To: design
From: engineering manager
Subject: contact-image gauge for polishing pads, with its lamp box

Our client is a start-up that advises wafer makers on polishing. Its engineers need to see where a wet pad really touches a surface pressed on it, without cutting a sample from the pad. They want a portable optical gauge that is set by hand on the 508 mm pad and sends its picture to a laptop by USB. The first five must be in users' hands this year, so users must be able to clean and service them on site. After that we expect 20 a year.

What it must do:
- Press on the pad at 10 to 30 kPa, set and read without another instrument.
- Show a field of at least 7 x 5 mm, with contact spots of 15 µm visible.
- Stand on no more than 130 x 100 mm of pad, and not tip when pushed level at the lens with 5 N toward the lamp box.
- Let the user refocus without a tool. The optics must lift at least 50 mm for cleaning and must not drop when released.
- Live in water and slurry. Nothing may rust onto the pad.

The lamp box stands beside the polisher. It takes the 12 V, 100 W MR16 reflector lamps with GZ6.35 pins that users already stock. They must be able to change one from the front, with one screwdriver and out of reach of mains parts. Without its cords and leads, the box must fit a space 160 wide, 320 deep and 190 mm high. It runs on 100 V mains through an IEC 60320 inlet and draws at most 125 W. It will be assessed to IEC 61010-1.

Gauge and box together should weigh under 8 kg, since one person carries them between sites.

Build cost should be about 6,000 euros a set. The maker is a small machining and sheet-metal shop. It can pay for one small hand-press mould at most, and two people do all the assembly.

---

**Seeing only what touches**

A plain window shows the whole wet pad, touching or not. I want the glass dark except at contact, so light must reflect totally at the face on the pad. Between glass of index 1.517 and water, that needs more than 61 degrees from the normal. Light entering through a flat top can't pass 41 degrees inside the glass, so a flat window loses. A Dove prism with 45 degree ends works: level light bends to 28 degrees from the slope's normal and meets the bottom at 73. Pad peaks scatter it up to a camera.

The prism is 35 x 10 x 9 mm with a contact face of 16 x 9.4 mm, or 150 mm². Light that enters 6.6 mm above the pad lands in the middle of that face.

A level light guide would keep the foot simple, but its 12.5 mm collimator, centred at 6.6 mm, would reach within 0.4 mm of the pad. So the guide comes down from above, and a 10 mm mirror turns the beam level.

**Ten to thirty kilopascals**

30 kPa on 150 mm² is 4.5 N. The gauge weighs about 38 N, which on the prism alone would be about 250 kPa. The sole therefore carries the gauge, and the prism floats in it with its own load.

A spring over the prism would block the view. One spring 13 mm to the side would tip the prism, whose face reaches only 4.7 mm from its middle. Two springs would need two equal settings. I use one spring and a beam shaped as a ring round the view. The spring presses on its front end, the rear end bears on a fixed screw, and the pivot over the prism gets twice the force. The spring is 0.187 N/mm, 20 mm free and 9 mm fitted: 2 x 11 x 0.187 = 4.1 N, plus 0.4 N of floating weight. Eight turns of an M6 screw take it down to 1.5 N, which is 10 kPa. Rings on the screw's head emerge every two turns, 5 kPa apart, so the user needs only a hexagon key.

A sliding seal would add friction of unknown size to a 1.5 N load. A slack silicone diaphragm 0.5 mm thick adds only a small stiffness, and it takes the one mould that we may have. A stainless shoe and the sole clamp its edges, so it comes off with screws.

**A foot heavy enough to stay**

At full load the prism lifts the foot with 4.5 N x 110 mm = 0.50 N m about the sole's far edge. Weight gives about 38 N x 60 mm = 2.28 N m. The remaining 1.78 N m resists 8.7 N at the lens holder, 204 mm up, and 5.6 N at the lens's top end when block and focus are fully raised, 317 mm up. Base and housing supply about 1.3 of the 2.28. In aluminium they would supply a third of that, and the raised gauge would tip at about 3 N. So both are milled from stainless 304, although aluminium would cut faster. Housing and base are separate blocks, doweled and screwed together. A 3 mm phenolic laminate sole lies between steel and pad.

**Raising and focusing**

A 20 mm stainless post carries the head. For lifting, an aluminium block slides 62 mm on it. An M6 hand knob at 1 N m presses a brass pad with roughly 800 N, far more than a head of under 10 N needs. A dog screw in a keyway keeps the lens over the prism, and a separate collar, clamped under the block, catches it if the knob is loosened.

A motorised stage would eat much of the 6,000 euros, so focus is a hand rack and pinion on a dovetail with a brass gib. Twelve teeth of module 0.5 give 18.85 mm a turn, and the travel is 30 mm. The head's 5 N at 3 mm radius asks 0.015 N m. Stainless disc springs, 8 % softer than ordinary ones, and a nylon washer hold it with about 0.12 N m of drag, which is some 9 N at the rim of a 28 mm knob. A hand forcing the stop with 1.2 N m puts 400 N on the M3 stop screw, about 90 MPa of shear in its core. The pinion is 420 stainless steel and the rack is brass.

The cost aim also settles the lens: two stock achromats of 100 and 90 mm in turned aluminium tubes, with a bought iris between them, not a telecentric lens. They image 7.8 x 5.9 mm on 1600 x 1200 pixels, 4.9 µm of pad each. The camera is a bought board set in a milled and folded case.

**A hot lamp that users can reach**

A 100 W lamp has no place in a wet foot, so a 1 m fibre guide brings the light. The lamp takes 8.3 A, and I buy a 12.5 A supply. Side by side, the 97 mm supply and a 76 mm lamp house need 173 mm, over the limit of 160. They stand in line, with a steel bulkhead between.

Air enters at the cover's right side, passes the dimmer board and the lamp, then the supply, and leaves through the fan. At a third of the fan's 64 m³/h, 120 W warms it by about 17 K. A 100 C cut-out on the bulkhead breaks the live wire.

For lamp changes, lifting the cover would expose mains. Instead the plate round the light socket is the front of a drawer. With one M4 screw out it slides forward 88 mm to a stop, where the lamp lifts out of two spring clips. At 20 a year, chassis, cover and drawer are laser-cut and bent sheet, and the lamp house is sawn from square tube.

**Leads, assembly, service**

The USB cable and light guide are tied and wrapped together. Mains wires run in saddles on the left and on the floor, with their own grommet. The lamp's leads are clipped to the drawer and have a loop for its travel.

Mirror and collimator go into the base first, then the housing, the carrier with its prism, and the post. Diaphragm, shoe and sole close the foot from below. Focus unit and lens are built on the bench and slid onto the post, then the camera goes on. In the box, the drawer enters its tube before the tube enters the chassis, and the drawer's front goes on later, from outside. Finally the rear screw is set with the prism on a balance, which takes out the spring's scatter at one setting.

**Against the brief**

- Pressure, 10 to 30 kPa: to be tested. By calculation the screw just spans it with the prism level with the sole, without margin at either end. Beam and diaphragm add 4 x 0.187 + 0.4 = 1.15 N/mm, so 0.1 mm out of level costs 0.8 kPa and misses one end. The screw must get another turn at each end, worth 2.5 kPa.
- Field: met, 7.8 x 5.9 mm. A 15 µm spot covers three pixels; sharpness is to be tested.
- Footprint: met, 130 x 90 mm; the sole itself covers 129 x 89 mm of pad.
- 5 N push: met by calculation on a firm pad. Even fully raised, the lens's top end takes 1.78 N m / 317 mm = 5.6 N. With base and sole 18 mm shorter, 1.2 N m would be left, and the gauge would tip there at 3.8 N. A soft pad gives way under the sole's edge, so this push is still to be tried on one.
- Refocusing without a tool: met, by the knobs. Lift: met, 62 mm. No drop when released: met at working height, where the block rests on the collar; missed when raised, unless the user first moves the collar up under it. A sprung pad in the block must always drag on the post with more than 10 N; its spring has to be worked out and tried on a wet post. Lifting will take 20 N or more, and at the lens 1.78 N m / 110 mm = 16 N already tips the foot, so the user's other hand must hold the foot down.
- Water and slurry: rust and sealing are to be tested. Every steel part from foot to camera is stainless, since even small screws of blackened steel in collar and focus head could drip rust if splashed. The sole is only 2.3 mm wide at its left end, where it must hold the diaphragm's bead; its bending there has to be worked out.
- Cleaning and service on site: not shown. Twelve screws free the diaphragm, but the prism is bonded in; fitting a spare carrier without the balance has to be tried.
- Lamp change: met in layout, one screw from the front. Behind the lamp are only 4 mm slots and a window 5 mm high, too narrow for a finger to reach mains parts. The light guide must follow the drawer, which is to be tried.
- Box: met, 137 x 280 x 166 mm over screws, knob and handle.
- Mains: 100 V suits the supply. At 85 % efficiency it draws (100 + 2.2) / 0.85 = 120 W before the dimmer's own losses, which could use up the last 5 W; to be measured. Above 125 W, the dimmer's top setting must come down.
- IEC 61010-1: to be tested. Metalwork is earthed. The drawer bares a lamp at 300 C, so it still needs a hot-surface mark and a stated cooling time.
- Mass: adding up the pieces gives about 7.6 kg, 0.4 of it in the last 18 mm of the base. That is under 8; the first set will be weighed.
- USB: met for the plug. The camera's 2.5 W takes all of a USB 2.0 port's 5 V x 0.5 A, so its peak must be measured.
- First five this year, then 20 a year by two people: not shown; delivery times and assembly hours must be added up.
- Cost: not costed; quotes are needed before release. Hand focus, stock lenses, sheet metal and a single mould serve it.

One more weakness: lifted off the pad, the prism stands 0.5 mm proud with no cap, so it can be chipped. A cap over the sole must be drawn.

**Still to be drawn**

The model that follows doesn't yet have the dragging pad, the prism's cap, the load screw's extra turns or the hot-surface mark, and that holds up its release.

design.py (build123d, millimetres) builds the pieces and their assembly, and ends with product, the parts list, where each made piece names the folder of its shop programs. Its other words: bodies: what moves as one, the first standing still; joins: how the copies of a body hold; joints: a tree, each at 0 in the pose drawn; after: joints that move first; holds_by: the pair that keeps a setting, or hand, or load; stops: copies that meet at the end of a range; couples: gears, screws, belts and cables; followers: pushed along until they touch; springs: their two ends; cables: drawn only; order: each copy with the way it comes from, and how far; show: about six seconds of the product at work; comes_out: pulls right out; pushed: stays until it is moved on; bends: pressed aside as the other moves; in_place: wound, tied or threaded where it sits; carries: the load of its use; yearly: how many are made in a year; spec: the ratings, loads, sizes and flows of such a product. Part 1 of 5:

FILE: design.py
"""Contact-image gauge for polishing pads: prism foot, post, focus head, lens, camera, light guide and lamp box."""
import math

from build123d import *


# The origin is the middle of the prism's contact face; z is the optical axis.
PITCH = {2: 0.4, 3: 0.5, 4: 0.7, 5: 0.8, 6: 1, 8: 1.25}
CLEARANCE = {2: 2.4, 3: 3.4, 4: 4.5, 8: 9}
COUNTERBORE = {3: 6, 4: 8, 8: 14}
PLAY = 0.03  # comes off every shaft that slides in an H7 bore
TIGHT, SLIP = 0.02, 0.02  # holes reamed under for a pressed m6 pin, and over for a dowel that slips in
BUSH_OVERSIZE = 0.03  # sintered bushes are sold so, for H7 seats
BREAK = 0.5  # edge chamfers and lead-ins
LEAD = 0.3  # lead-in of small holes
M2_THREAD_L = 5  # depth of blind M2 threads
CORNER = 3.5  # inside corners of pockets

# Sole, under base and housing
SOLE_T, SOLE_INSET = 3, 0.5
FOOT_Z = SOLE_T
SOLE_SCREWS = [(x, side * y) for x, y in ((-14, 24), (8, 24), (48, 24), (100, 35)) for side in (-1, 1)]
SOLE_THREAD_L = 6.5
COUNTERSINK_D = 6.9  # ISO 10642 M3, 0.1 below the face

# Prism housing, of stainless steel like the base: both stand in water and slurry, and their weight holds the prism down
HOUSING_W = 40
HOUSING_D = 60
HOUSING_H = 42
HOUSING_R = 3
HOUSING_TOP = FOOT_Z + HOUSING_H
CHAMBER = (34, 37, 17)  # the carrier's room
VIEW_D = 15
VIEW_GLASS = (17, 1)  # bonded in flush with the top
CHANNEL_W, CHANNEL_H = 32, 11  # from the chamber into the base, for the prism's entry end and the mirror
BREATHER_X, BREATHER_Z, BREATHER_D = -3, 9, 3  # in the rear wall, so that warm air doesn't press on the membrane
BREATHER_PATCH = (8, 0.3)  # it passes air and no water
JOINT_SCREW_Y = 23.5  # M4 x 30 into the base
JOINT_SCREW_Z = 19
JOINT_SCREW_SINK = 20
JOINT_THREAD_L = 11.5
JOINT_DOWEL_Y = 24.5
JOINT_DOWEL_Z = 8
JOINT_DOWEL = (4, 12)
JOINT_DOWEL_DEPTH = 7

# Dove prism. Its entry end is the longer one, so that the beam runs high enough for the mirror
PRISM_ENDS = (-11, 24)
PRISM_L, PRISM_X = PRISM_ENDS[1] - PRISM_ENDS[0], sum(PRISM_ENDS) / 2
PRISM_W = 10
PRISM_H = 9
PRISM_FACE = 16  # length of the contact face
PRISM_RAMP = 1.5  # from there its underside rises so far, and rides over the pad's grooves
PRISM_SHOULDER = 4  # its ends are upright to this height, and then slope at 45 degrees
PRISM_BEVEL, PRISM_CORNER = 0.3, 0.8
BOND = 0.1

# Prism carrier. The prism is potted in its nest with black epoxy, all round and below the slopes; the left wall and both guide pins balance the long entry end
NEST = (PRISM_L + 2 * BOND, PRISM_W + 2 * BOND, 1.25)  # length, width, corner
CARRIER = (32, 35.6, 3)
CARRIER_Z = 4
CARRIER_DECK = 11
CARRIER_TOP = 19
CARRIER_GAP_W, CARRIER_GAP_Z = 11, 6.5  # right across it, for the view and the load beam's tray
SNOUT_Z, SILL_Z = 5.5, 4.6  # top of the frame round the entry slope, at its sides and at its end
LUG_X, LUG_W = 11.5, 8
ISLAND, ISLAND_Z = (NEST[0] + 2, 20, 3), 2.3  # the face round the nest that the shoe is screwed to
GUIDE_PINS = [(-9, side * 13.5) for side in (-1, 1)]
GUIDE_PIN = (4, 25)
GUIDE_PIN_PRESS, GUIDE_PIN_PLAY = 0.03, 0.1  # the play takes up the errors of pitch and run-out, and lets the prism lie flat
GUIDE_BUSH = (8, 8)  # its bore is H7 once fitted
PIN_ROOM = 3
TRAP, TRAP_R, TRAP_Z = (7.5, 4, 0.5), 0.5, 6.5  # on the nest's wall, behind the exit slope

# Membrane: a slack diaphragm of 30 Shore silicone, 0.4 N/mm, that lies as moulded when the prism is level with the sole.
# The shoe clamps its rim to the carrier, the sole its bead to housing and base, each against a hard stop; nothing is glued, so it comes off with the screws
MEMBRANE_T = 0.5
SQUEEZE = 0.25  # of rim and bead
RIM_W, RIM_H, RIM_PLAY = 1.2, 1.2, 0.1
ROLL_R, ROLL_Z, ROLL_GAP = 1.5, 2.55, 0.2  # the roll hangs between shoe and sole
ROLL_OUT = RIM_W + ROLL_GAP + MEMBRANE_T / 2 + ROLL_R  # from the island's edge to the roll's middle
BEAD_W, BEAD_H, BEAD_PLAY = 1.4, 1.6, 0.2
REBATE_ENDS, REBATE_W, REBATE_R = (-18.8, 53.2), 40.6, 5  # the bead's seat, round chamber and mirror
REBATE_H, LEDGE_Z = (1 - SQUEEZE) * BEAD_H, ISLAND_Z + (1 - SQUEEZE) * RIM_H
SHOE_T, SHOE_GAP = 1.52, 0.2
SHOE_SCREWS = [(x, side * 8.1) for x in (-8, 13.5) for side in (-1, 1)]
SHOE_SINK_D, SHOE_THREAD_L = 4.6, 4.5  # ISO 10642 M2
FLOAT_RANGE = (FOOT_Z + MEMBRANE_T - CARRIER_Z, FOOT_Z + CHAMBER[2] - CARRIER_TOP)

# Load. One spring presses on the front end of a beam whose rear end bears on the zero screw, so the beam's pivot puts twice its force on the middle of the contact face.
# With the carrier's weight that is 4.5 N, 30 kPa on 150 mm2, when the load screw is flush and on its shoulder. Each ring that rises out of the housing is 5 kPa less, and its washer stops it at 10 kPa.
# The load takes 0.5 of the 2.3 N m by which the gauge's weight keeps it on the pad; a level pull of 8.7 N at the lens holder would take the rest
SPRING_Y = 13  # the load screw stands so far in front of the optical axis, the zero screw behind it
PIVOT_Z, PIVOT_PIN = 15, (2.5, 8)
PIVOT_PLAY, PIVOT_END_PLAY = 0.1, 0.2
LEVER_T, LEVER_VIEW_D = 4, 13
LEVER_QUARTER = [(LUG_X - PIVOT_END_PLAY, 3.5, 1), (4.5, 10, CORNER), (4.5, 17.4, 2)]  # corners of the beam's outline, with their radii
LEVER_STEP, LEVER_HANGER = 9.2, 7  # its ends step down to the pivot's height and to the spring's tray
SPRING_Z, SPRING_SEAT = 10, (7.1, 1)
SPRING_D = 6.8
SPRING_WIRE = 0.45
SPRING_COILS = 7.5  # 0.187 N/mm
SPRING_FREE = 20
LOAD_BORE, LOAD_HEAD_L, LOAD_HEAD_PLAY = 7, 11.5, 0.1
LOAD_THREAD, LOAD_NUT_L, LOAD_TURNS = (6, PITCH[6]), 6, 8
LOAD_SCREW_L = LOAD_HEAD_L + LOAD_NUT_L + LOAD_TURNS * LOAD_THREAD[1]
LOAD_RELIEF = (4.6, 1.5)  # diameter and width
LOAD_TICKS, LOAD_TICK = range(2, LOAD_TURNS + 1, 2), (0.5, 0.2)  # width and depth of each ring
LOAD_SEAL, LOAD_SEAL_Z, LOAD_SEAL_GROOVE = (5, 1), -10, (5.4, 1.3)  # an O-ring that stays in the bore, and keeps the setting by its drag
LOAD_SOCKET = (3, 3, 4)  # across flats, depth, depth of its drilled hole
LOAD_TIP_THREAD_L = 5.5
STOP_WASHER, STOP_WASHER_BORE = (7, 3.2, 0.5), 7.5  # ISO 7089 M3
SPRING_L = HOUSING_TOP - LOAD_SCREW_L - STOP_WASHER[2] - SPRING_Z
ZERO_SCREW_L, ZERO_BALL_D, ZERO_TURNS = HOUSING_TOP - PIVOT_Z, 4, 1  # the maker sets it on a balance; a turn is 2.5 kPa

# Base
BASE_X = HOUSING_W / 2
BASE_W = 90  # reaches so far toward the lamp box that 5 N at the raised lens doesn't tip the gauge
BASE_D = 90
BASE_H = 29
BASE_R = 6
BASE_EDGE = 1.5
BASE_TOP = FOOT_Z + BASE_H
GUIDE_X = 33
BEAM_D = 12
BEAM_Z = 6.6  # the field's light, with its spread of 3 degrees, meets the mirror from 4.9 to 8.9 high
MIRROR_LEG = 10
MIRROR_W = 10
SEAT_L = 12
SEAT_W = 24
SEAT_H = 10.2
SEAT_NOTCH = 1
SEAT_SCREW_X = 6.5
SEAT_SCREW_Y = 7.5
SEAT_SINK = 3.2
MIRROR_Z = FOOT_Z + CHANNEL_H - SEAT_H  # flush with its seat's underside: both stand on a flat plate to be bonded
MIRROR_X = GUIDE_X + MIRROR_LEG - (BEAM_Z - MIRROR_Z)
SEAT_X = MIRROR_X - SEAT_NOTCH
CHANNEL_END = SEAT_X + SEAT_L
SPIGOT_D = 20
SPIGOT_L = 8
SPIGOT_SCREW_Z = 4
SPIGOT_FLAT_Z = -1
SPIGOT_SCREW_L = 8
SPIGOT_SCREW_SINK = 25  # the key reaches it from the rear

# Post and collars
POST_X = 74
POST_D = 20
POST_TOP = 286
POST_SUNK = 14
POST_EDGE = 1
POST_Z = BASE_TOP - POST_SUNK
POST_L = POST_TOP - POST_Z
POST_SCREW_L = 16
POST_THREAD_L = 11.5
POST_HEAD_SINK = 8.5
POST_DOWEL = (3, 6)  # in line with the keyway; it clocks the post in a notch under the base collar
POST_DOWEL_Z = 11.5
POST_DOWEL_DEPTH = 4.3
NOTCH_Y, NOTCH_DEPTH = 11.3, 4.5
BASE_COLLAR_D, BASE_COLLAR_H = 26, 3
COLLAR_D, COLLAR_H = 30, 9
KEY_SCREW_L, KEY_CLEAR = 8, 0.2
COLLAR_SCREW = (3, 6)  # its tip bears on the keyway's floor
DOG_D = 3.5  # ISO 4028 M5 dog point
DOG_L = 2.5
KEYWAY_W = 3.55
KEYWAY_DEPTH = 2

# Focus body; its origin is on the post's axis, at half height
BODY_Z = 218.5
BODY_H = 51
BODY_D = 36
BODY_LEFT = -33
BODY_RIGHT = 19
BODY_R = 4
KEY_Z = -19.5
HEIGHT_RANGE, FOCUS_RANGE = (0, 62), (-12, 18)  # at both lower stops the lens holder stays 1 mm over the light guide
COLLAR_Z = BODY_Z - BODY_H / 2 - COLLAR_H
KEYWAY = (COLLAR_Z + COLLAR_H / 2 + HEIGHT_RANGE[0] + (DOG_D - COLLAR_SCREW[0]) / 2 - POST_Z, BODY_Z + KEY_Z + HEIGHT_RANGE[1] - POST_Z)
PAD_D, PAD_L = 4.9, 2
CLAMP_D = 38
CLAMP_H = 16
CLAMP_HUB_D = 14
CLAMP_HUB_H = 8
CLAMP_STUD = 11
CLAMP_WAIST = 12
CLAMP_FLUTE_R = 22
CLAMP_CLOCK = 70

# Dovetail of 60 degrees with a gib behind
DOVETAIL_DEPTH = 6
DOVETAIL_NECK = 7
DOVETAIL_LAND = 0.3
DOVETAIL_PLAY = 0.05
SLOPE = math.tan(math.radians(30))
GIB_T = 3
GIB_H = 5.4
GIB_L = 49
GIB_SCREWS = (-17, 0, 17)
GIB_DIMPLE_D, GIB_DIMPLE_Y = 3.175, 10.7
FRONT_FLANK = DOVETAIL_NECK + 2 * DOVETAIL_PLAY
REAR_FLANK = FRONT_FLANK + GIB_T + 2 * DOVETAIL_PLAY
SLIDE_T, TONGUE_H = 7, 5.7  # the slide's origin is the middle of the face that runs on the body
TONGUE_Y = DOVETAIL_NECK + TONGUE_H * SLOPE - DOVETAIL_LAND
SLIDE_X = POST_X + BODY_LEFT - DOVETAIL_PLAY
STOP_Y = -13.5
STOP_SLOT_W = 3.4
STOP_SLOT_DEPTH = 2.8
STOP_SINK = 3.3
STOP_Z = -sum(FOCUS_RANGE) / 2
STOP_SLOT_L = FOCUS_RANGE[1] - FOCUS_RANGE[0] + 3

# Rack and pinion: 18.85 mm a turn. A hand's 1.2 N m against the stop gives 400 N: 167 MPa in the rack's teeth, 230 MPa in the pinion's
MODULE = 0.5
TEETH = 12
SHIFT = 0.3
BACKLASH = 0.04
PRESSURE_ANGLE = 20
PINION_X = -20
PINION_FACE = 12
SHAFT_D = 5
PINION_D = MODULE * (TEETH + 2 + 2 * SHIFT)
FOCUS_RATIO = math.pi * MODULE * TEETH / 360
RACK_L = 50
RACK_W = 10
RACK_GAPS = 27
RACK_TOOTHED = 40
RACK_LAND = 2
RACK_SCREW_Z = 22.5
RACK_SUNK = 0.7
RACK_X = SLIDE_X + TONGUE_H - RACK_SUNK
RACK_LINE = POST_X + PINION_X - MODULE * (TEETH / 2 + SHIFT) - RACK_X
RACK_H = RACK_LINE + MODULE
RACK_WAY_W, RACK_WAY_DEPTH = RACK_W + 1, 11
BUSH_D = 9
BUSH_L = 8
BUSH_FLANGE_D = 13
BUSH_FLANGE_T = 2
FRICTION_T = 1
SHIM = (12, 6, 0.5)  # DIN 988
DISC, DISC_CONE = (10, 5.2, 0.4), 0.3  # DIN 2093 B 10
DISC_SET = 0.1  # the rear lock nut presses each of four discs so far, by 0.6 of a turn: about 100 N, and 0.12 N m of drag against the head's 0.015
TAKE_UP = 1.5  # what that nut has left for tolerances and wear; the front one is tight on its shoulder
DISC_H = DISC[2] + DISC_CONE
WASHER = (10, 5.3)
KNOB_D = 28
KNOB_L = 14
KNOB_NOSE_D = 20
KNOB_NOSE_L = 11
KNOB_RECESS_D = 15
KNOB_RECESS = 2.5
KNOB_BORE_L = 10
KNOB_WELL_D = 14  # room for the lock nut and its socket
KNOB_CAP = (17, 1, 2)  # diameter, thickness, length of its spigot
KNOB_CAP_PRESS = 0.08
KNOB_SCREW_Z = 5
KNOB_SCREW_SINK = 3
FLAT_DEPTH = 0.5
FLAT_L = 6
KNOB_FRONT = -(BODY_D / 2 + BUSH_FLANGE_T + FRICTION_T)
KNOB_REAR = BODY_D / 2 + BUSH_FLANGE_T + SHIM[2] + 4 * (DISC_H - DISC_SET)
SHAFT_THREAD, SHAFT_THREAD_L = (4, PITCH[4]), 7.5
SHAFT_RELIEF = (2.9, 1.3)  # diameter and width
SHAFT_WASHER = (9, 4.3, 0.8)  # ISO 7089 M4
SHAFT_SHOULDERS = (KNOB_FRONT - KNOB_BORE_L, KNOB_REAR + KNOB_BORE_L - TAKE_UP)
SHAFT_ENDS = (KNOB_FRONT - KNOB_BORE_L - SHAFT_THREAD_L, KNOB_REAR + KNOB_BORE_L + SHAFT_THREAD_L)
SHAFT_FLATS = (KNOB_FRONT - KNOB_SCREW_Z, KNOB_REAR + KNOB_SCREW_Z)

# Lens holder; its origin is on the optical axis, at its underside
HOLDER_Z = 194
HOLDER_W = 36
HOLDER_H = 20
HOLDER_TALL = 50
HOLDER_BACK = 25
HOLDER_R = 2
HOLDER_END = SLIDE_X - SLIDE_T
HOLDER_GRIP_Z, HOLDER_GRIPS = 10.5, ((0, -1, 0), (-1, 0, 0), (0, 1, 0))
HOLDER_SCREWS = (28, 41)
HOLDER_SINK = 4.5
HOLDER_THREAD_L = 6.8
HOLDER_DOWEL_Y = 12
HOLDER_DOWEL_Z = 9
HOLDER_DOWEL = (3, 6)
HOLDER_DOWEL_DEPTH = 3.5

# Lens: achromats of 100 and 90 mm image 7.8 x 5.9 mm of pad on the sensor
LENS_TIP = 88
BARREL_Z = 139
REAR_TUBE_Z = 180
ADAPTER_Z = 226
FLANGE_Z = 237
FRONT_TUBE_D = 26
FRONT_FLARE_D = 32
BARREL_D = 30
RING_D = 35
NECK_D = 28
ADAPTER_D = 29
GLASS_D = 20
GLASS_SEAT_D = 20.1
GLASS_SEAT_L = 2.3
GLASS_CLEAR_D = 18
CELL_RELIEF = (0.3, 1.3)  # over the thread's diameter, and width; with it each retaining ring can run 1 mm past its glass
TUBE_BORE = 17
TUBE_THREAD = (24, 0.75)
CELL_THREAD = (22, 0.5)
C_MOUNT = (25.4, 25.4 / 32)  # C-mount: 1 inch x 32
FRONT_SHOULDER = 16
REAR_SHOULDER = 24
IRIS_Z = 7
IRIS_H = 6
IRIS_PIN_Z = 11
FRONT_GLASS, REAR_GLASS = (GLASS_D, 54.1, 176.6, 4.5), (GLASS_D, 48.7, 158.9, 4.5)  # diameter, radii, thickness
RETAINER_T = 2.5
KEY_SLOT_W = 1.587
KEY_SLOT_DEPTH = 0.8
RING_H = 18.9
RING_SEAT_D = 28
FLARE_GAP = 0.1  # the front tube stops on the iris, and so clamps it
RING_SWING = 40
RING_LOCK_Z = 15
RING_LOCK_ANGLE = -140
RING_KNURL = 8
INDEX_Z = 19
INDEX_H = 4
LENS_CLOCK = 20
TICKS = range(-RING_SWING, RING_SWING + 1, 20)
TICK_W = 0.794
TICK_L = 2.5
INDEX_DEPTH = 0.4
IRIS_SLOT_W, IRIS_SLOT_Y = 2.381, 6.8
IRIS_SLOT_L = RING_SEAT_D * math.sin(math.radians(RING_SWING) + math.asin(2 / RING_SEAT_D))  # its ends meet the M2 screw right at the ring, in shear
NOSE_D = 22
NOSE_L = 10
GRIP_GROOVE_W = 4.15
GRIP_GROOVE_DEPTH = 1
ADAPTER_SCREW_Z = 5.5
ADAPTER_THUMB_ANGLE = 200
ADAPTER_SET_ANGLE = 290  # this screw runs free in the nose's groove and keeps the loosened camera on

# Camera; its pieces' heights count from the C-mount's flange
CAMERA_W = 42  # width, depth and height are inside the covers
CAMERA_D = 53
CAMERA_H = 54
CAMERA_Z = 8
CAMERA_T = 1.52
CAMERA_BEND = 1.6
CAMERA_R = 2
CAMERA_BOSS_D = 30
MOUNT_H = 12
BACK_H = 9
BACK_LID = 2.5
BACK_POCKET = (32, 42)
CAMERA_SCREW_X = 11.5
CAMERA_SCREW_Y = 14
CAMERA_SCREW_Z = (8, 49)
CASE_THREAD_L = 4.2
MOUNT_BORE_L = 7
MOUNT_THREAD_L = 5
APERTURE_D = 11
SENSOR_POCKET = (22, 20, 6.15)
SEAL, SEAL_D = (21.4, 19.4, 2), 12  # the sensor's cover glass squeezes it by a third
CAMERA_BOARD = (37, 45)
CAMERA_POSTS = (30, 38)
CAMERA_STACK = 10
BOARD_T = 1.6
SENSOR = (18, 16, 4.8)
USB_X = -9
USB_SOCKET = (12, 11, 17)
USB_WINDOW = (14, 13, 1.8)
PLUG_H = 12
CABLE_D = 5
FERRITE_D = 14.5
FERRITE_L = 28
FERRITE_NECK_D = 7.5
FERRITE_NECK_L = 3

# Guide holder with the collimator; its origin is on the base's top
FOOT_FLANGE_D = 24
FOOT_FLANGE_H = 7
FOOT_D = 22
FOOT_H = 34
STEM_D = 17.5
STEM_Z = 38
STEM_TOP = 63
STEM_SCREW_Z = 52
COLLIMATOR = (12.5, 27.05, 88.28, 3.6)
COLLIMATOR_Z = 4
COLLIMATOR_SEAT_L = 1.7
COLLIMATOR_THREAD = (14, 0.5)
STEM_BORE = 10.5
SLEEVE_D = 14
SLEEVE_H = 25
SLEEVE_SCREW_Z = 18
SLEEVE_SPIGOT_D = 11
SLEEVE_SPIGOT_L = 16
FERRULE_D = 7
FERRULE_L = 36
BOOT_D = 11
BOOT_L = 26
FERRULE_Z = BASE_TOP + STEM_TOP + SLEEVE_H
SHEATH_D = 8
SHEATH_ROOT_D = 7.4
SHEATH_BORE = 6.8
SHEATH_RIB = 3
FIBRES_D = 5
WRAP_D = 16
WRAP_T = 1
WRAP_PITCH = 22
WRAP_GAP = 2
GUIDE_RISE = [(GUIDE_X, 0, FERRULE_Z + BOOT_L), (32.5, -5, 163), (31, -18, 175.5), (28, -34, 189), (25, -45, 207), (24, -50, 225), (26.5, -53, 246), (33, -54, 261), (46, -55, 270.5), (59, -55, 271.5), (68, -55, 268), (78, -55, 258), (87, -55, 244)]
BUNDLE = [(97, -56, 226), (132, -55, 186), (160, -53, 161), (205, -50, 126), (244, -46, 91), (278, -42, 58), (307, -38, 35), (343, -37, 18), (385, -40, 10), (420, -45, 8.5), (450, -49, 8.5)]
GUIDE_LOOP = [(476, -54, 13), (498, -68, 22), (502, -91, 36), (484, -109, 50), (450, -114, 61), (415, -113, 66), (385, -111, 68), (369, -108, 70), (356, -97, 71.5)]
GUIDE_OFFSET, CABLE_OFFSET = 2.9, -4.1  # from the middle of the bundle
FERRITE_AT, FERRITE_WAY = (56, -31, 292), (14, -9, -23)
TIE_AT = (78, -55, 258)
HOST_PLUG_AT = (545, -52, 4)

# Lamp box; its origin is on the table, under the middle of the cover's front edge
BOX_AT, BOX_TURN = (381, -16, 0), -5
BOX_W = 134
BOX_D = 264
BOX_H = 147
FOOT_HEIGHT = 8
COVER_T = 1.21
COVER_BEND = 5
SHEET_T = 1.52
SHEET_BEND = 1.6
COVER_GAP = 0.1  # at legs that give
PANEL_GAP = 0.4  # between the cover and the panels' edges
COVER_R = 2
LOOSE_HOLE = 4  # for M3 through two bent pieces
CLINCH = {3: (4.2, 6.3, 1.5), 4: (5.4, 7.9, 2)}  # self-clinching nuts and standoffs by thread: hole, diameter, height
PANEL_Y = 2
CHASSIS_W = BOX_W - 2 * (COVER_T + COVER_GAP)
PANEL_W, CHASSIS_H = BOX_W - 2 * (COVER_T + PANEL_GAP), BOX_H - COVER_T - PANEL_GAP
FLOOR_Z, REAR_Y = FOOT_HEIGHT + SHEET_T, BOX_D - PANEL_Y
LIP_H = 16
RELIEF = 2  # slits at the ends of the panels' flanges
SET_BACK = SHEET_BEND + SHEET_T + 1  # of reliefs and corner notches, from a flange's outer face
RELIEF_X = CHASSIS_W / 2 - SET_BACK
LIP_Y = (PANEL_Y + SET_BACK, REAR_Y - SET_BACK)
FLANGE = 14  # both panels are turned in at their sides and tops
SIDE_FLANGE_Z = (27, 143)
TOP_FLANGE_W = 112
STAY_W, STAY_PAST, STAY_R = 22, 8, 3  # a stay from each top flange is clamped under the cover by a handle screw
BOX_TOP = FOOT_HEIGHT + BOX_H
CEILING_Z = BOX_TOP - COVER_T
COVER_SCREW_Y, COVER_SCREW_Z = (30, 184), 18
FEET = [(x, y) for x in (-55, 55) for y in (28, 236)]
LAMP_X, LAMP_Z = -24, 72
DRAWER_W = 60
DRAWER_H = 72
DRAWER_R = 7
DRAWER_Z = 76
LED_Z = 120
LED_HOLE = 6
PANEL_SCREW_Z = 18
DIMMER_X = 27
DIMMER_Z = 60
POT_HOLE = 7.3
POT_TAB = 6.5
POT_TAB_HOLE = 2.6
SWITCH_X = 29
SWITCH_Z = 28
SWITCH_CUT = (13, 19.2)
FAN_X = 20
FAN_Z = 104
FAN_SIZE = 80
FAN_T = 25
FAN_PITCH = 71.5
FAN_FLANGE = 4
GUARD_WIRE = 1.6
GRILLE = [(-24, 56), (-16, 68), (-8, 74), (0, 76), (8, 74), (16, 68), (24, 56)]  # height from the fan's axis and length of each slot
VENT_W = 4
SIDE_VENTS = range(21, 70, 8)
SIDE_VENT_L = 70
SIDE_VENT_Z = 90
INLET_X = -42
INLET_Z = 104
INLET_CUT = (32, 27.5, 2)  # IEC 60320 C14
INLET_SCREW = 20
EARTH_X = -30
EARTH_Z = 52
COVER_EARTH_Y, COVER_EARTH_Z = 205, 62
LOCK_WASHER = {3: (6, 3.2, 0.4), 4: (8, 4.3, 0.5)}  # DIN 6797 A
LOCK_WASHER_T, TAG_T = LOCK_WASHER[4][2], 0.75
TAG_REACH, TAG_RISE = 17, 1.65  # end and axis of a ring terminal's barrel
SUPPLY = (97, 159, 30)
SUPPLY_Y = 178.5
SUPPLY_PITCH = (77, 117)
SUPPLY_SCREW_IN = 2  # its screws may enter no further
SUPPLY_WASHER = (7, 3.2, 0.5)  # ISO 7089 M3
SUPPLY_STEP = 17
SUPPLY_TERMINAL = 9.5
HANDLE_PITCH = 172
CAP_W = 23
CAP_L = 44
CAP_H = 9
STRAP_W = 17
STRAP_T = 3
SADDLE_HOLE = 4.8
SADDLE_WAY, SADDLE_Z = 1.6, (FLOOR_Z + 4.5, FLOOR_Z + 7.7)  # wires lie so far beside a saddle's middle, in two layers
SWITCH_SPREAD = 3  # the rocker's wires move apart by so many times that as they rise to their tabs
STRIP_X, CROSSING_Y = 56, 42  # mains runs beside the supply on the left and crosses the floor under the lamp house; the fan's leads run on the right
GROMMET = (12, 8, 16, 13.5, 2)  # hole, bore, flange, the lip that is pushed through, and their thickness
MAINS_GROMMET, SUPPLY_GROMMET, FAN_GROMMET = (-50, 24), (32.5, 45), (50, 45)
SADDLES = [*[(-STRIP_X, y, 0) for y in (125, 165, 205)], (MAINS_GROMMET[0], 60, 0), *[(x, CROSSING_Y, 90) for x in (-24, 6)], *[(STRIP_X, y, 0) for y in (125, 205)]]

# Lamp drawer: the plate round the socket. It carries socket, heat filter and lamp. With one screw out of its front it runs forward on its guide to a stop,
# where the holder is pulled off the lamp and the lamp lifts out of its clips
DRAWER_Y, DRAWER_TRAVEL = PANEL_Y, 88
DRAWER_GAP = 1  # all round in its window; block, tube, two bends and paint take 0.9 at the worst
LOCK_X, LOCK_Z, LOCK_TAB, LOCK_HOLE = 14, 33.5, 10, 5.5  # a tab under the plate, screwed to the house's block
LOCK_THREAD_L = 8
TRAY_Y = DRAWER_Y + SHEET_T
TRAY_T, TRAY_BEND = 3.04, 4
TRAY_W, TRAY_TOP, TRAY_R = 54, 92, 3
TRAY_END, TAIL_Y = 72, 84  # its rear edge is slanted, and so finds its way back in
TAIL_X, TAIL_LAND, TAIL_GAP = 5.5, 5, 1  # a tail runs on through the bulkhead, and stays in the house when the drawer is out
RAIL_X, RAIL_Y, RAIL_L, RAIL_W = 12, 22, 25, 6  # the guide: a T that stands in a slot of the tray, keeps it down and stops it
RAIL_HEAD, RAIL_PLAY, RAIL_LIFT = (10, 1.75), 0.3, 0.2  # width and thickness, play in the slot, and over the tray
RAIL_PITCH = 15
RAIL_SLOT = (RAIL_Y - 0.5, RAIL_Y + RAIL_L + DRAWER_TRAVEL)
RAIL_NOTCH = (11, 2.4)  # in the lamp seat's foot
TIE_DOWN_Y, TIE_DOWN_REACH = 76, 8  # a P-clip grips the lamp's leads on the tray
TIE_DOWN = (5.8, 0.6, 8)  # bore, band, width
SOCKET_D = 42
SOCKET_L = 15
SOCKET_SCREW_X = 16.5
SOCKET_SET_Z = 8
SOCKET_SINK = 3.2
SOCKET_SPIGOT_D = 26
SOCKET_HOLE = SOCKET_SPIGOT_D + 0.3
SOCKET_SPIGOT_L = 10
SOCKET_STOP = -1.5
SOCKET_STOP_D = 13
FILTER_Z = -3.5
FILTER_T = 2
FILTER_SEAT_L = 1
GUIDE_PLUG_D = 15
GUIDE_NECK_L = 35
GUIDE_GRIP_D = 23
GUIDE_PLUG_L = 66
LAMP_D = 50  # MR16
LAMP_RIM = 2
LAMP_CLEAR_D = 44
LAMP_BACK_D = 46
LAMP_L = 37
LAMP_KEY_W = 3  # the lug on the lamp's rim
LAMP_KEY_R = 26.5
LAMP_FOCUS = 32  # from its rim to the fibres' end
LAMP_Y = DRAWER_Y - SOCKET_STOP + LAMP_FOCUS
LAMP_SEAT_W, LAMP_SEAT_TOP, LAMP_SEAT_T = 58, 26, 7.5
LAMP_RECESS = (LAMP_D + 0.4, 1.7)
LAMP_STEP, LAMP_NOTCH_W = 0.5, 4.763  # from the way down to the recess's floor, and the notch for the lug
LAMP_SEAT_SCREWS = [(side * 21.5, -3) for side in (-1, 1)]  # across and along the lamp's axis, from its rim
LAMP_SEAT_THREAD_L = 6.5
CLIP_X, CLIP_SCREW_Z, CLIP_THREAD_L = 26, -22, 5.5
CLIP_W, CLIP_T, CLIP_BEND = 5.2, 0.38, 2
CLIP_KNEE, CLIP_LIP, CLIP_LEAD = 8, 5, 30  # over the lamp's axis its tip is bent out, to lead the rim in

# Lamp house: a length of square tube on a block, shut by a bulkhead. Air comes in at the cover's side, enters the tube over the heat filter, and goes round the lamp and through the bulkhead to supply and fan
HOUSE_W, HOUSE_T, HOUSE_Y = 76.2, 3.175, 4.3
HOUSE_BLOCK = (69.85, 19.05, 29)  # both its ends are faced, since it sets the drawer's height
BLOCK_CHAMFER, HOUSE_CHAMFER = 2, 1.2  # they clear the bends of chassis and bulkhead
PANEL_THREAD_L = 5.5
HOUSE_Z = FLOOR_Z + HOUSE_BLOCK[2]
TRAY_Z = HOUSE_Z + HOUSE_T
LAMP_SEAT_FOOT = TRAY_Z + TRAY_T - LAMP_Z
HOUSE_SCREWS = [(LAMP_X + side * 31, 14) for side in (-1, 1)]  # their tips stand beside the drawer's way
HOUSE_SLOTS, HOUSE_SLOT_L, HOUSE_SLOT_W = (11, 18, 25), 56, 4.763
HOUSE_GROMMET = (42, 98)
BULKHEAD_Y, BULKHEAD_TOP, BULKHEAD_FLANGE = 86, 152, 16
BULKHEAD_W = HOUSE_W + 2 * (SHEET_T - LAMP_X)
BULKHEAD_SCREWS = [(side * 35, 77) for side in (-1, 1)]
FLANGE_SCREWS = [(78, z) for z in (55, 100)]
OUTLET_X, OUTLET_SLOTS, OUTLET_L = -19.5, range(74, 110, 7), 56
CUTOUT_X, CUTOUT_Z, CUTOUT_PITCH = -51, 58, 24  # upright and to the left of the supply's terminals, so that a driver reaches them all
BOARD = (42, 92)
BOARD_AT = (39.5, 104)  # on the bulkhead, in the incoming air
BOARD_R = 2
BOARD_PITCH = (34, 84)
BOARD_LIFT = 8
BOARD_HOLE = 3.2
TERMINALS = {"J1": (-6.75, -40.5), "J2": (6.75, -40.5)}  # each takes a coded plug, which is wired in the hand and pulled from the box's open side
TERMINAL_PITCH = 5.08
TERMINAL_HOLE = 1.4
TERMINAL_FLOOR, TERMINAL_H, TERMINAL_PLUG_L = 3.7, 12, 18.3
HEADERS = {"J3": (2, 28, 2), "RV1": (13, 28, 3), "J5": (-12, 28, 2)}
HEADER_PITCH = 2.5
HEADER_HOLE = 1

# Standard screws by thread: head diameter, head height, key
CAP_HEAD = {2: (3.8, 2, 1.5), 3: (5.5, 3, 2.5), 4: (7, 4, 3), 8: (13, 8, 6)}  # ISO 4762
PAN_HEAD = {2: (4, 1.6), 3: (5.6, 2.4), 4: (8, 3.1)}  # ISO 7045
BUTTON_HEAD = {3: (5.7, 1.65, 2), 4: (7.6, 2.2, 2.5)}  # ISO 7380
SUNK_HEAD = {2: (4.48, 1.24, 1.3), 3: (6.72, 1.86, 2)}  # ISO 10642
SET_KEY = {3: 1.5, 4: 2, 5: 2.5, 6: 3}  # ISO 4026
NUT = {3: (5.5, 2.4), 4: (7, 3.2)}  # ISO 4032: across flats, height

UP, DOWN = (Align.CENTER, Align.CENTER, Align.MIN), (Align.CENTER, Align.CENTER, Align.MAX)
LEFT, RIGHT, FRONT, REAR, BELOW, ABOVE = (-1, 0, 0), (1, 0, 0), (0, -1, 0), (0, 1, 0), (0, 0, -1), (0, 0, 1)
SIDES = (-1, 1)


def facing(point, way, along=None):
    """A place whose z points along way."""
    return Location(Plane(origin=point, z_dir=way, x_dir=along or (ABOVE if abs(way[2]) < 0.5 else RIGHT)))


def radial(angle):
    return math.cos(math.radians(angle)), math.sin(math.radians(angle)), 0


def around(angle, radius, z):
    """A place on a round face, looking outward."""
    return facing(Vector(radial(angle)) * radius + Vector(0, 0, z), radial(angle))


def corners(width, depth, x=0, y=0):
    return [(x + i * width / 2, y + j * depth / 2) for i in SIDES for j in SIDES]


def block(x0, x1, y0, y1, z0, z1, mode=Mode.ADD):
    with Locations(((x0 + x1) / 2, (y0 + y1) / 2, (z0 + z1) / 2)):
        Box(abs(x1 - x0), abs(y1 - y0), abs(z1 - z0), mode=mode)


def hole(d, depth, lead=0):
    Cylinder(d / 2, depth, align=DOWN, mode=Mode.SUBTRACT)
    if lead:
        Cone(d / 2, d / 2 + lead, lead, align=DOWN, mode=Mode.SUBTRACT)


def tapped(d, depth):
    """A blind thread, drilled three pitches deeper."""
    hole(d, depth)
    hole(d - PITCH[d], depth + 3 * PITCH[d])


def rounded(outline):
    """A face from corners given as (x, y, radius)."""
    with BuildSketch(mode=Mode.PRIVATE) as plan:
        Polygon(*[(x, y) for x, y, r in outline], align=None)
        for x, y, r in outline:
            if r:
                fillet(plan.vertices().sort_by_distance((x, y, 0))[0], r)
    return plan.sketch


def grown(plan, by):
    """Length, width and corner of a rounded rectangle that lies so far outside another."""
    return plan[0] + 2 * by, plan[1] + 2 * by, plan[2] + by


def half_section(outside, inside=None):
    """Outside and bore of a round piece, both as (diameter, z) from the lower end up."""
    inside = inside or [(0, outside[0][1]), (0, outside[-1][1])]
    return [(d / 2, z) for d, z in outside + inside[::-1]]


def core(thread):
    return round(thread[0] - thread[1], 2)


def run_out(thread):
    """The relief groove at the end of an inside thread, as (diameter, from, to)."""
    (d, pitch), z0, z1 = thread
    return d + CELL_RELIEF[0], *sorted((z1, z1 + math.copysign(CELL_RELIEF[1], z1 - z0)))


def relieve(thread):
    """Takes that groove out of a half section."""
    d, z0, z1 = run_out(thread)
    with Locations((0, z0)):
        Rectangle(d / 2, z1 - z0, align=(Align.MIN, Align.MIN), mode=Mode.SUBTRACT)


def sag(radius, d):
    return radius - math.sqrt(radius**2 - d**2 / 4)


def glass_span(glass, clear):
    """Thickness of a lens between two seats of that clear diameter."""
    return glass[3] - sag(glass[1], clear) - sag(glass[2], clear)


# Turned outlines as (diameter, z); grooves as (diameter, from, to); threads as (thread, from, to)
FOOT_OUTSIDE = [(SPIGOT_D - 1, 0.5 - SPIGOT_L), (SPIGOT_D - PLAY, 1 - SPIGOT_L), (SPIGOT_D - PLAY, 0), (FOOT_FLANGE_D, 0), (FOOT_FLANGE_D, FOOT_FLANGE_H - 1), (FOOT_D, FOOT_FLANGE_H),
                (FOOT_D, FOOT_H), (STEM_D, STEM_Z), (STEM_D, STEM_TOP - BREAK), (STEM_D - 1, STEM_TOP)]
FOOT_THREAD = (COLLIMATOR_THREAD, 0.5 - SPIGOT_L, COLLIMATOR_Z - COLLIMATOR_SEAT_L - CELL_RELIEF[1])
FOOT_INSIDE = [(COLLIMATOR_THREAD[0], FOOT_THREAD[1]), (COLLIMATOR_THREAD[0], COLLIMATOR_Z - COLLIMATOR_SEAT_L), (COLLIMATOR[0] + 0.1, COLLIMATOR_Z - COLLIMATOR_SEAT_L),
               (COLLIMATOR[0] + 0.1, COLLIMATOR_Z), (STEM_BORE, COLLIMATOR_Z), (STEM_BORE, STEM_TOP - SLEEVE_SPIGOT_L - 1),
               (SLEEVE_SPIGOT_D, STEM_TOP - SLEEVE_SPIGOT_L - 1), (SLEEVE_SPIGOT_D, STEM_TOP - BREAK), (SLEEVE_SPIGOT_D + 1, STEM_TOP)]
SLEEVE_OUTSIDE = [(SLEEVE_SPIGOT_D - 1, -SLEEVE_SPIGOT_L), (SLEEVE_SPIGOT_D - PLAY, BREAK - SLEEVE_SPIGOT_L), (SLEEVE_SPIGOT_D - PLAY, 0), (SLEEVE_D, 0), (SLEEVE_D, SLEEVE_H - BREAK), (SLEEVE_D - 1, SLEEVE_H)]
SLEEVE_INSIDE = [(FERRULE_D, -SLEEVE_SPIGOT_L), (FERRULE_D, SLEEVE_H - BREAK), (FERRULE_D + 1, SLEEVE_H)]
PINION_HALVES = [[(SHAFT_THREAD[0] - 1, end), (SHAFT_THREAD[0], end - side * BREAK), (SHAFT_THREAD[0], shoulder), (SHAFT_D - PLAY, shoulder), (SHAFT_D - PLAY, side * PINION_FACE / 2),
                  (PINION_D - 1, side * PINION_FACE / 2), (PINION_D, side * (PINION_FACE / 2 - BREAK))] for side, shoulder, end in zip(SIDES, SHAFT_SHOULDERS, SHAFT_ENDS)]
SHAFT_RELIEFS = [(SHAFT_RELIEF[0], *sorted((z, z + side * SHAFT_RELIEF[1]))) for side, z in zip(SIDES, SHAFT_SHOULDERS)]
SHAFT_THREADS = [(SHAFT_THREAD, end, z + side * SHAFT_RELIEF[1]) for side, z, end in zip(SIDES, SHAFT_SHOULDERS, SHAFT_ENDS)]
KNOB_STEP, KNOB_END = KNOB_L - KNOB_RECESS, KNOB_L + KNOB_NOSE_L - KNOB_RECESS - KNOB_CAP[1]
KNOB_OUTSIDE = [(KNOB_D - 1, -KNOB_RECESS), (KNOB_D, BREAK - KNOB_RECESS), (KNOB_D, KNOB_STEP - 1), (KNOB_D - 2, KNOB_STEP), (KNOB_NOSE_D, KNOB_STEP), (KNOB_NOSE_D, KNOB_END - 1), (KNOB_NOSE_D - 2, KNOB_END)]
KNOB_INSIDE = [(KNOB_RECESS_D, -KNOB_RECESS), (KNOB_RECESS_D, 0), (SHAFT_D + 2 * LEAD, 0), (SHAFT_D, LEAD), (SHAFT_D, KNOB_BORE_L), (KNOB_WELL_D, KNOB_BORE_L), (KNOB_WELL_D, KNOB_END - LEAD),
               (KNOB_WELL_D + 2 * LEAD, KNOB_END)]
KNOB_CAP_OUTSIDE = [(KNOB_WELL_D - 2 * LEAD, -KNOB_CAP[2]), (KNOB_WELL_D + KNOB_CAP_PRESS, LEAD - KNOB_CAP[2]), (KNOB_WELL_D + KNOB_CAP_PRESS, 0), (KNOB_CAP[0], 0), (KNOB_CAP[0], KNOB_CAP[1])]
LOAD_HEAD_D = LOAD_BORE - LOAD_HEAD_PLAY
LOAD_OUTSIDE = [(LOAD_THREAD[0] - 1, -LOAD_SCREW_L), (LOAD_THREAD[0], BREAK - LOAD_SCREW_L), (LOAD_THREAD[0], -LOAD_HEAD_L), (LOAD_HEAD_D, -LOAD_HEAD_L), (LOAD_HEAD_D, -LEAD), (LOAD_HEAD_D - 2 * LEAD, 0)]
LOAD_MALE = (LOAD_THREAD, -LOAD_SCREW_L, -LOAD_HEAD_L - LOAD_RELIEF[1])
LOAD_GROOVES = {"thread relief": [(LOAD_RELIEF[0], LOAD_MALE[2], -LOAD_HEAD_L)], "O-ring groove": [(LOAD_SEAL_GROOVE[0], LOAD_SEAL_Z - LOAD_SEAL_GROOVE[1] / 2, LOAD_SEAL_Z + LOAD_SEAL_GROOVE[1] / 2)],
                "ring of the scale": [(LOAD_HEAD_D - 2 * LOAD_TICK[1], -z - LOAD_TICK[0] / 2, -z + LOAD_TICK[0] / 2) for z in LOAD_TICKS]}
GUIDE_PIN_STEP = CARRIER_DECK - CARRIER_Z
GUIDE_PIN_OUTSIDE = [(GUIDE_PIN[0] - 2 * LEAD, 0), (GUIDE_PIN[0] + GUIDE_PIN_PRESS, LEAD), (GUIDE_PIN[0] + GUIDE_PIN_PRESS, GUIDE_PIN_STEP - BREAK), (GUIDE_PIN[0] - GUIDE_PIN_PLAY, GUIDE_PIN_STEP),
                     (GUIDE_PIN[0] - GUIDE_PIN_PLAY, GUIDE_PIN[1] - BREAK), (GUIDE_PIN[0] - 2 * BREAK, GUIDE_PIN[1])]
FRONT_L, FRONT_END = BARREL_Z - FLARE_GAP - LENS_TIP, BARREL_Z + IRIS_Z - LENS_TIP
FRONT_OUTSIDE = [(FRONT_TUBE_D - 1, 0), (FRONT_TUBE_D, BREAK), (FRONT_TUBE_D, FRONT_L - 4), (FRONT_FLARE_D, FRONT_L - 1), (FRONT_FLARE_D, FRONT_L),
                 (TUBE_THREAD[0], FRONT_L), (TUBE_THREAD[0], FRONT_END - BREAK), (TUBE_THREAD[0] - 1, FRONT_END)]
FRONT_RELIEF = (TUBE_THREAD[0] - 1.2, FRONT_L, FRONT_L + 1.5)
FRONT_MALE = (TUBE_THREAD, FRONT_END, FRONT_L + 1.5)
FRONT_CELL = (CELL_THREAD, 0, FRONT_SHOULDER - GLASS_SEAT_L - CELL_RELIEF[1])
FRONT_INSIDE = [(CELL_THREAD[0], 0), (CELL_THREAD[0], FRONT_SHOULDER - GLASS_SEAT_L), (GLASS_SEAT_D, FRONT_SHOULDER - GLASS_SEAT_L),
                (GLASS_SEAT_D, FRONT_SHOULDER), (GLASS_CLEAR_D, FRONT_SHOULDER), (GLASS_CLEAR_D, FRONT_END)]
BARREL_L = REAR_TUBE_Z - BARREL_Z

BARREL_OUTSIDE = [(RING_SEAT_D - 1, 0), (RING_SEAT_D - 2 * PLAY, BREAK), (RING_SEAT_D - 2 * PLAY, INDEX_Z), (RING_D, INDEX_Z), (RING_D, INDEX_Z + INDEX_H - BREAK), (RING_D - 1, INDEX_Z + INDEX_H),
                  (BARREL_D, INDEX_Z + INDEX_H), (BARREL_D, BARREL_L - BREAK), (BARREL_D - 1, BARREL_L)]
BARREL_LOWER = (TUBE_THREAD, 0, IRIS_Z + 0.3)
BARREL_UPPER = (TUBE_THREAD, BARREL_L, BARREL_L - 6.5)
BARREL_CELL = (CELL_THREAD, BARREL_L - 8, REAR_SHOULDER + GLASS_SEAT_L + CELL_RELIEF[1])
BARREL_INSIDE = [(TUBE_THREAD[0], 0), (TUBE_THREAD[0], BARREL_LOWER[2]), (core(TUBE_THREAD), BARREL_LOWER[2]), (core(TUBE_THREAD), IRIS_Z + 1.6), (GLASS_SEAT_D, IRIS_Z + 1.6), (GLASS_SEAT_D, IRIS_Z + IRIS_H),
                 (GLASS_CLEAR_D, IRIS_Z + IRIS_H), (GLASS_CLEAR_D, REAR_SHOULDER), (GLASS_SEAT_D, REAR_SHOULDER), (GLASS_SEAT_D, REAR_SHOULDER + GLASS_SEAT_L),
                 (CELL_THREAD[0], REAR_SHOULDER + GLASS_SEAT_L), (CELL_THREAD[0], BARREL_CELL[1]), (core(TUBE_THREAD), BARREL_CELL[1]), (core(TUBE_THREAD), BARREL_UPPER[2]),
                 (TUBE_THREAD[0], BARREL_UPPER[2]), (TUBE_THREAD[0], BARREL_L)]
NECK_Z, NOSE_Z = HOLDER_Z - REAR_TUBE_Z, ADAPTER_Z - REAR_TUBE_Z
REAR_OUTSIDE = [(TUBE_THREAD[0] - 1, -6), (TUBE_THREAD[0], BREAK - 6), (TUBE_THREAD[0], 0), (BARREL_D - 1, 0), (BARREL_D, BREAK), (BARREL_D, NECK_Z), (NECK_D - PLAY, NECK_Z), (NECK_D - PLAY, NOSE_Z - BREAK),
                (NECK_D - 1, NOSE_Z), (NOSE_D - 2 * PLAY, NOSE_Z), (NOSE_D - 2 * PLAY, NOSE_Z + NOSE_L - BREAK), (NOSE_D - 1, NOSE_Z + NOSE_L)]
REAR_RELIEF, REAR_MALE = (TUBE_THREAD[0] - 1.2, -1.5, 0), (TUBE_THREAD, -6, -1.5)
REAR_GROOVES = [(d - 2 * GRIP_GROOVE_DEPTH, z - GRIP_GROOVE_W / 2, z + GRIP_GROOVE_W / 2) for d, z in ((NECK_D, NECK_Z + HOLDER_GRIP_Z), (NOSE_D, NOSE_Z + ADAPTER_SCREW_Z))]
ADAPTER_L = FLANGE_Z - ADAPTER_Z
ADAPTER_OUTSIDE = [(ADAPTER_D - 1, 0), (ADAPTER_D, BREAK), (ADAPTER_D, ADAPTER_L), (C_MOUNT[0], ADAPTER_L), (C_MOUNT[0], ADAPTER_L + 4 - BREAK), (C_MOUNT[0] - 1, ADAPTER_L + 4)]
ADAPTER_INSIDE = [(NOSE_D + 1, 0), (NOSE_D, BREAK), (NOSE_D, NOSE_L + 0.2), (TUBE_BORE, NOSE_L + 0.2), (TUBE_BORE, ADAPTER_L + 4)]
ADAPTER_RELIEF, ADAPTER_MALE = (C_MOUNT[0] - 1.2, ADAPTER_L, ADAPTER_L + 1.3), (C_MOUNT, ADAPTER_L + 4, ADAPTER_L + 1.3)
SOCKET_OUTSIDE = [(SOCKET_SPIGOT_D - 1, -SOCKET_SPIGOT_L), (SOCKET_SPIGOT_D, BREAK - SOCKET_SPIGOT_L), (SOCKET_SPIGOT_D, 0), (SOCKET_D, 0), (SOCKET_D, SOCKET_L - 1), (SOCKET_D - 2, SOCKET_L)]
SOCKET_CELL = (CELL_THREAD, -SOCKET_SPIGOT_L, FILTER_Z - FILTER_SEAT_L - CELL_RELIEF[1])
SOCKET_INSIDE = [(CELL_THREAD[0], -SOCKET_SPIGOT_L), (CELL_THREAD[0], FILTER_Z - FILTER_SEAT_L), (GLASS_SEAT_D + 0.2, FILTER_Z - FILTER_SEAT_L), (GLASS_SEAT_D + 0.2, FILTER_Z),
                 (SOCKET_STOP_D, FILTER_Z), (SOCKET_STOP_D, SOCKET_STOP), (GUIDE_PLUG_D, SOCKET_STOP), (GUIDE_PLUG_D, SOCKET_L - BREAK), (GUIDE_PLUG_D + 1, SOCKET_L)]


def ring_outlines(d, bore, height, edge=BREAK):
    """Outside and bore of a plain ring with its edges broken."""
    return [(d - 2 * edge, 0), (d, edge), (d, height - edge), (d - 2 * edge, height)], [(bore + 2 * edge, 0), (bore, edge), (bore, height - edge), (bore + 2 * edge, height)]


BASE_COLLAR = ring_outlines(BASE_COLLAR_D, POST_D, BASE_COLLAR_H, 0.3)
SAFETY_COLLAR = ring_outlines(COLLAR_D, POST_D, COLLAR_H)
LENS_RING = ring_outlines(RING_D, RING_SEAT_D, RING_H, 0.3)
SOLE_OUTLINE = [(x, -y, r) for x, y, r in ((SOLE_INSET - BASE_X, HOUSING_D / 2 - SOLE_INSET, HOUSING_R - SOLE_INSET), (BASE_X + SOLE_INSET, HOUSING_D / 2 - SOLE_INSET, CORNER),
                                           (BASE_X + SOLE_INSET, BASE_D / 2 - SOLE_INSET, BASE_R - SOLE_INSET), (BASE_X + BASE_W - SOLE_INSET, BASE_D / 2 - SOLE_INSET, BASE_R - SOLE_INSET))]
SOLE_OUTLINE += [(x, -y, r) for x, y, r in SOLE_OUTLINE[::-1]]
SOLE_WINDOW, LEDGE = grown(ISLAND, ROLL_OUT + ROLL_R + MEMBRANE_T / 2 + ROLL_GAP), grown(ISLAND, RIM_W)
SHOE_WINDOW = (PRISM_L + 2 * SHOE_GAP, PRISM_W + 2 * SHOE_GAP, 1)
REBATE, REBATE_X = (REBATE_ENDS[1] - REBATE_ENDS[0], REBATE_W, REBATE_R), sum(REBATE_ENDS) / 2
CARRIER_HALF = [(-CARRIER[0] / 2, CARRIER[1] / 2, CARRIER[2]), (CARRIER[0] / 2, CARRIER[1] / 2, CARRIER[2]), (CARRIER[0] / 2, LEDGE[1] / 2, CORNER), (PRISM_X + LEDGE[0] / 2, LEDGE[1] / 2, LEDGE[2])]
CARRIER_OUTLINE = [(x, side * y, r) for side in SIDES for x, y, r in CARRIER_HALF[::side]]
LEVER_OUTLINE = [(i * x, j * y, r) for i, j, order in ((1, 1, 1), (-1, 1, -1), (-1, -1, 1), (1, -1, -1)) for x, y, r in LEVER_QUARTER[::order]]
LEVER_TRAY = (LEVER_QUARTER[-1][0], SPRING_Z - SPRING_SEAT[1] - PIVOT_Z, SPRING_Z + SPRING_SEAT[1] - PIVOT_Z)  # half width, underside and top, from the pivot
GIB_SECTION = [(x, FRONT_FLANK + (x + DOVETAIL_DEPTH / 2) * SLOPE + y) for x, y in ((-GIB_H / 2, 0), (GIB_H / 2, 0), (GIB_H / 2, GIB_T), (-GIB_H / 2, GIB_T))]
SUPPLY_SCREWS = corners(*SUPPLY_PITCH, y=SUPPLY_Y)
BOARD_SCREWS = corners(*BOARD_PITCH, *BOARD_AT)
CUTOUT_SCREWS = [(CUTOUT_X, CUTOUT_Z + side * CUTOUT_PITCH / 2) for side in SIDES]
TAIL_END = RAIL_SLOT[1] + TAIL_LAND
TRAY_OUTLINE = [(x, y - TRAY_Y, r) for x, y, r in ((TRAY_W / 2, TRAY_Y, 0), (TRAY_W / 2, TAIL_END, TRAY_R), (TAIL_X, TAIL_END, TRAY_R), (TAIL_X, TAIL_Y, TRAY_R), (-TRAY_W / 2, TRAY_END, TRAY_R), (-TRAY_W / 2, TRAY_Y, 0))]
TAIL_WINDOW = (LAMP_X + (TAIL_X + TRAY_W / 2) / 2, TRAY_Z + TRAY_T / 2, *grown((TRAY_W / 2 - TAIL_X, TRAY_T, 0), TAIL_GAP))  # middle, size and corner
RAIL_SCREWS = [(LAMP_X + RAIL_X, RAIL_Y + RAIL_L / 2 + side * RAIL_PITCH / 2) for side in SIDES]
BULKHEAD_GROMMETS = [MAINS_GROMMET, SUPPLY_GROMMET, FAN_GROMMET]
PANEL_HOLES = {"indicator": (LAMP_X, LED_Z, LED_HOLE), "panel screw": (LAMP_X, PANEL_SCREW_Z, LOOSE_HOLE), "dimmer": (DIMMER_X, DIMMER_Z, POT_HOLE), "its tab": (DIMMER_X - POT_TAB, DIMMER_Z, POT_TAB_HOLE)}
FLOOR_HOLES = {"screws of supply, lamp house and bulkhead": (SUPPLY_SCREWS + HOUSE_SCREWS + BULKHEAD_SCREWS, LOOSE_HOLE), "wire saddles": ([(x, y) for x, y, turn in SADDLES], SADDLE_HOLE)}
FAN_SCREWS = corners(FAN_PITCH, FAN_PITCH, FAN_X, FAN_Z)
INLET_SCREWS = [(INLET_X, INLET_Z + side * INLET_SCREW) for side in SIDES]
HANDLE_Y = [(BOX_D + side * HANDLE_PITCH) / 2 for side in SIDES]
STAY_L = HANDLE_Y[0] + STAY_PAST - PANEL_Y
TERMINAL_PINS = {name: [(x + side * TERMINAL_PITCH / 2, y) for side in SIDES] for name, (x, y) in TERMINALS.items()}
HEADER_PINS = {name: [(x + (k - (poles - 1) / 2) * HEADER_PITCH, y) for k in range(poles)] for name, (x, y, poles) in HEADERS.items()}


# ---- The foot ----

def make_sole():
    with BuildPart() as sole:
        with BuildSketch():
            add(rounded(SOLE_OUTLINE))
            with Locations((PRISM_X, 0)):
                RectangleRounded(*SOLE_WINDOW, mode=Mode.SUBTRACT)
        extrude(amount=SOLE_T)
        with Locations(*[facing((x, y, 0), BELOW) for x, y in SOLE_SCREWS]):
            hole(CLEARANCE[3], SOLE_T, (COUNTERSINK_D - CLEARANCE[3]) / 2)
    return sole.part


def make_membrane():
    """Its origin is the middle of the prism's contact face. Rim and bead are drawn as moulded, into carrier and housing."""
    inner, outer = ROLL_R - MEMBRANE_T / 2, ROLL_R + MEMBRANE_T / 2
    with BuildPart() as membrane:
        with BuildSketch(Plane.XY.offset(FOOT_Z)):  # bead
            with Locations((REBATE_X, 0)):
                RectangleRounded(*grown(REBATE, -BEAD_PLAY))
                RectangleRounded(*grown(REBATE, -BEAD_PLAY - BEAD_W), mode=Mode.SUBTRACT)
        extrude(amount=BEAD_H)
        fillet(membrane.edges().group_by(Axis.Z)[-1], BREAK)
        with BuildSketch(Plane.XY.offset(FOOT_Z)):  # web, which lies on the sole
            with Locations((REBATE_X, 0)):
                RectangleRounded(*grown(REBATE, -BEAD_PLAY - BEAD_W))
            with Locations((PRISM_X, 0)):
                RectangleRounded(*grown(ISLAND, ROLL_OUT + outer), mode=Mode.SUBTRACT)
        extrude(amount=MEMBRANE_T)
        with BuildSketch(mode=Mode.PRIVATE) as island:
            with Locations((PRISM_X, 0)):
                RectangleRounded(*ISLAND)
        with BuildSketch(Plane((PRISM_X, ISLAND[1] / 2, 0), REAR, RIGHT)):  # rim and roll
            with Locations((ROLL_OUT, ROLL_Z)):
                Circle(outer)
                Circle(inner, mode=Mode.SUBTRACT)
                Rectangle(2 * outer, outer, align=(Align.CENTER, Align.MIN), mode=Mode.SUBTRACT)
            for y0, y1, z0, z1 in ((RIM_PLAY, RIM_W, ISLAND_Z, ISLAND_Z + RIM_H), (RIM_W, ROLL_OUT - inner, ISLAND_Z, ISLAND_Z + MEMBRANE_T), (ROLL_OUT + inner, ROLL_OUT + outer, ROLL_Z, FOOT_Z + MEMBRANE_T)):
                with Locations((y0, z0)):
                    Rectangle(y1 - y0, z1 - z0, align=(Align.MIN, Align.MIN))
        sweep(path=island.wire())
    return membrane.part


def make_prism_shoe():
    """Its origin is on the optical axis, in its underside."""
    with BuildPart() as shoe:
        with BuildSketch():
            with Locations((PRISM_X, 0)):
                RectangleRounded(*LEDGE)
                RectangleRounded(*SHOE_WINDOW, mode=Mode.SUBTRACT)
        extrude(amount=SHOE_T)
        with Locations(*[facing((x, y, 0), BELOW) for x, y in SHOE_SCREWS]):
            hole(CLEARANCE[2], SHOE_T, (SHOE_SINK_D - CLEARANCE[2]) / 2)
    return shoe.part
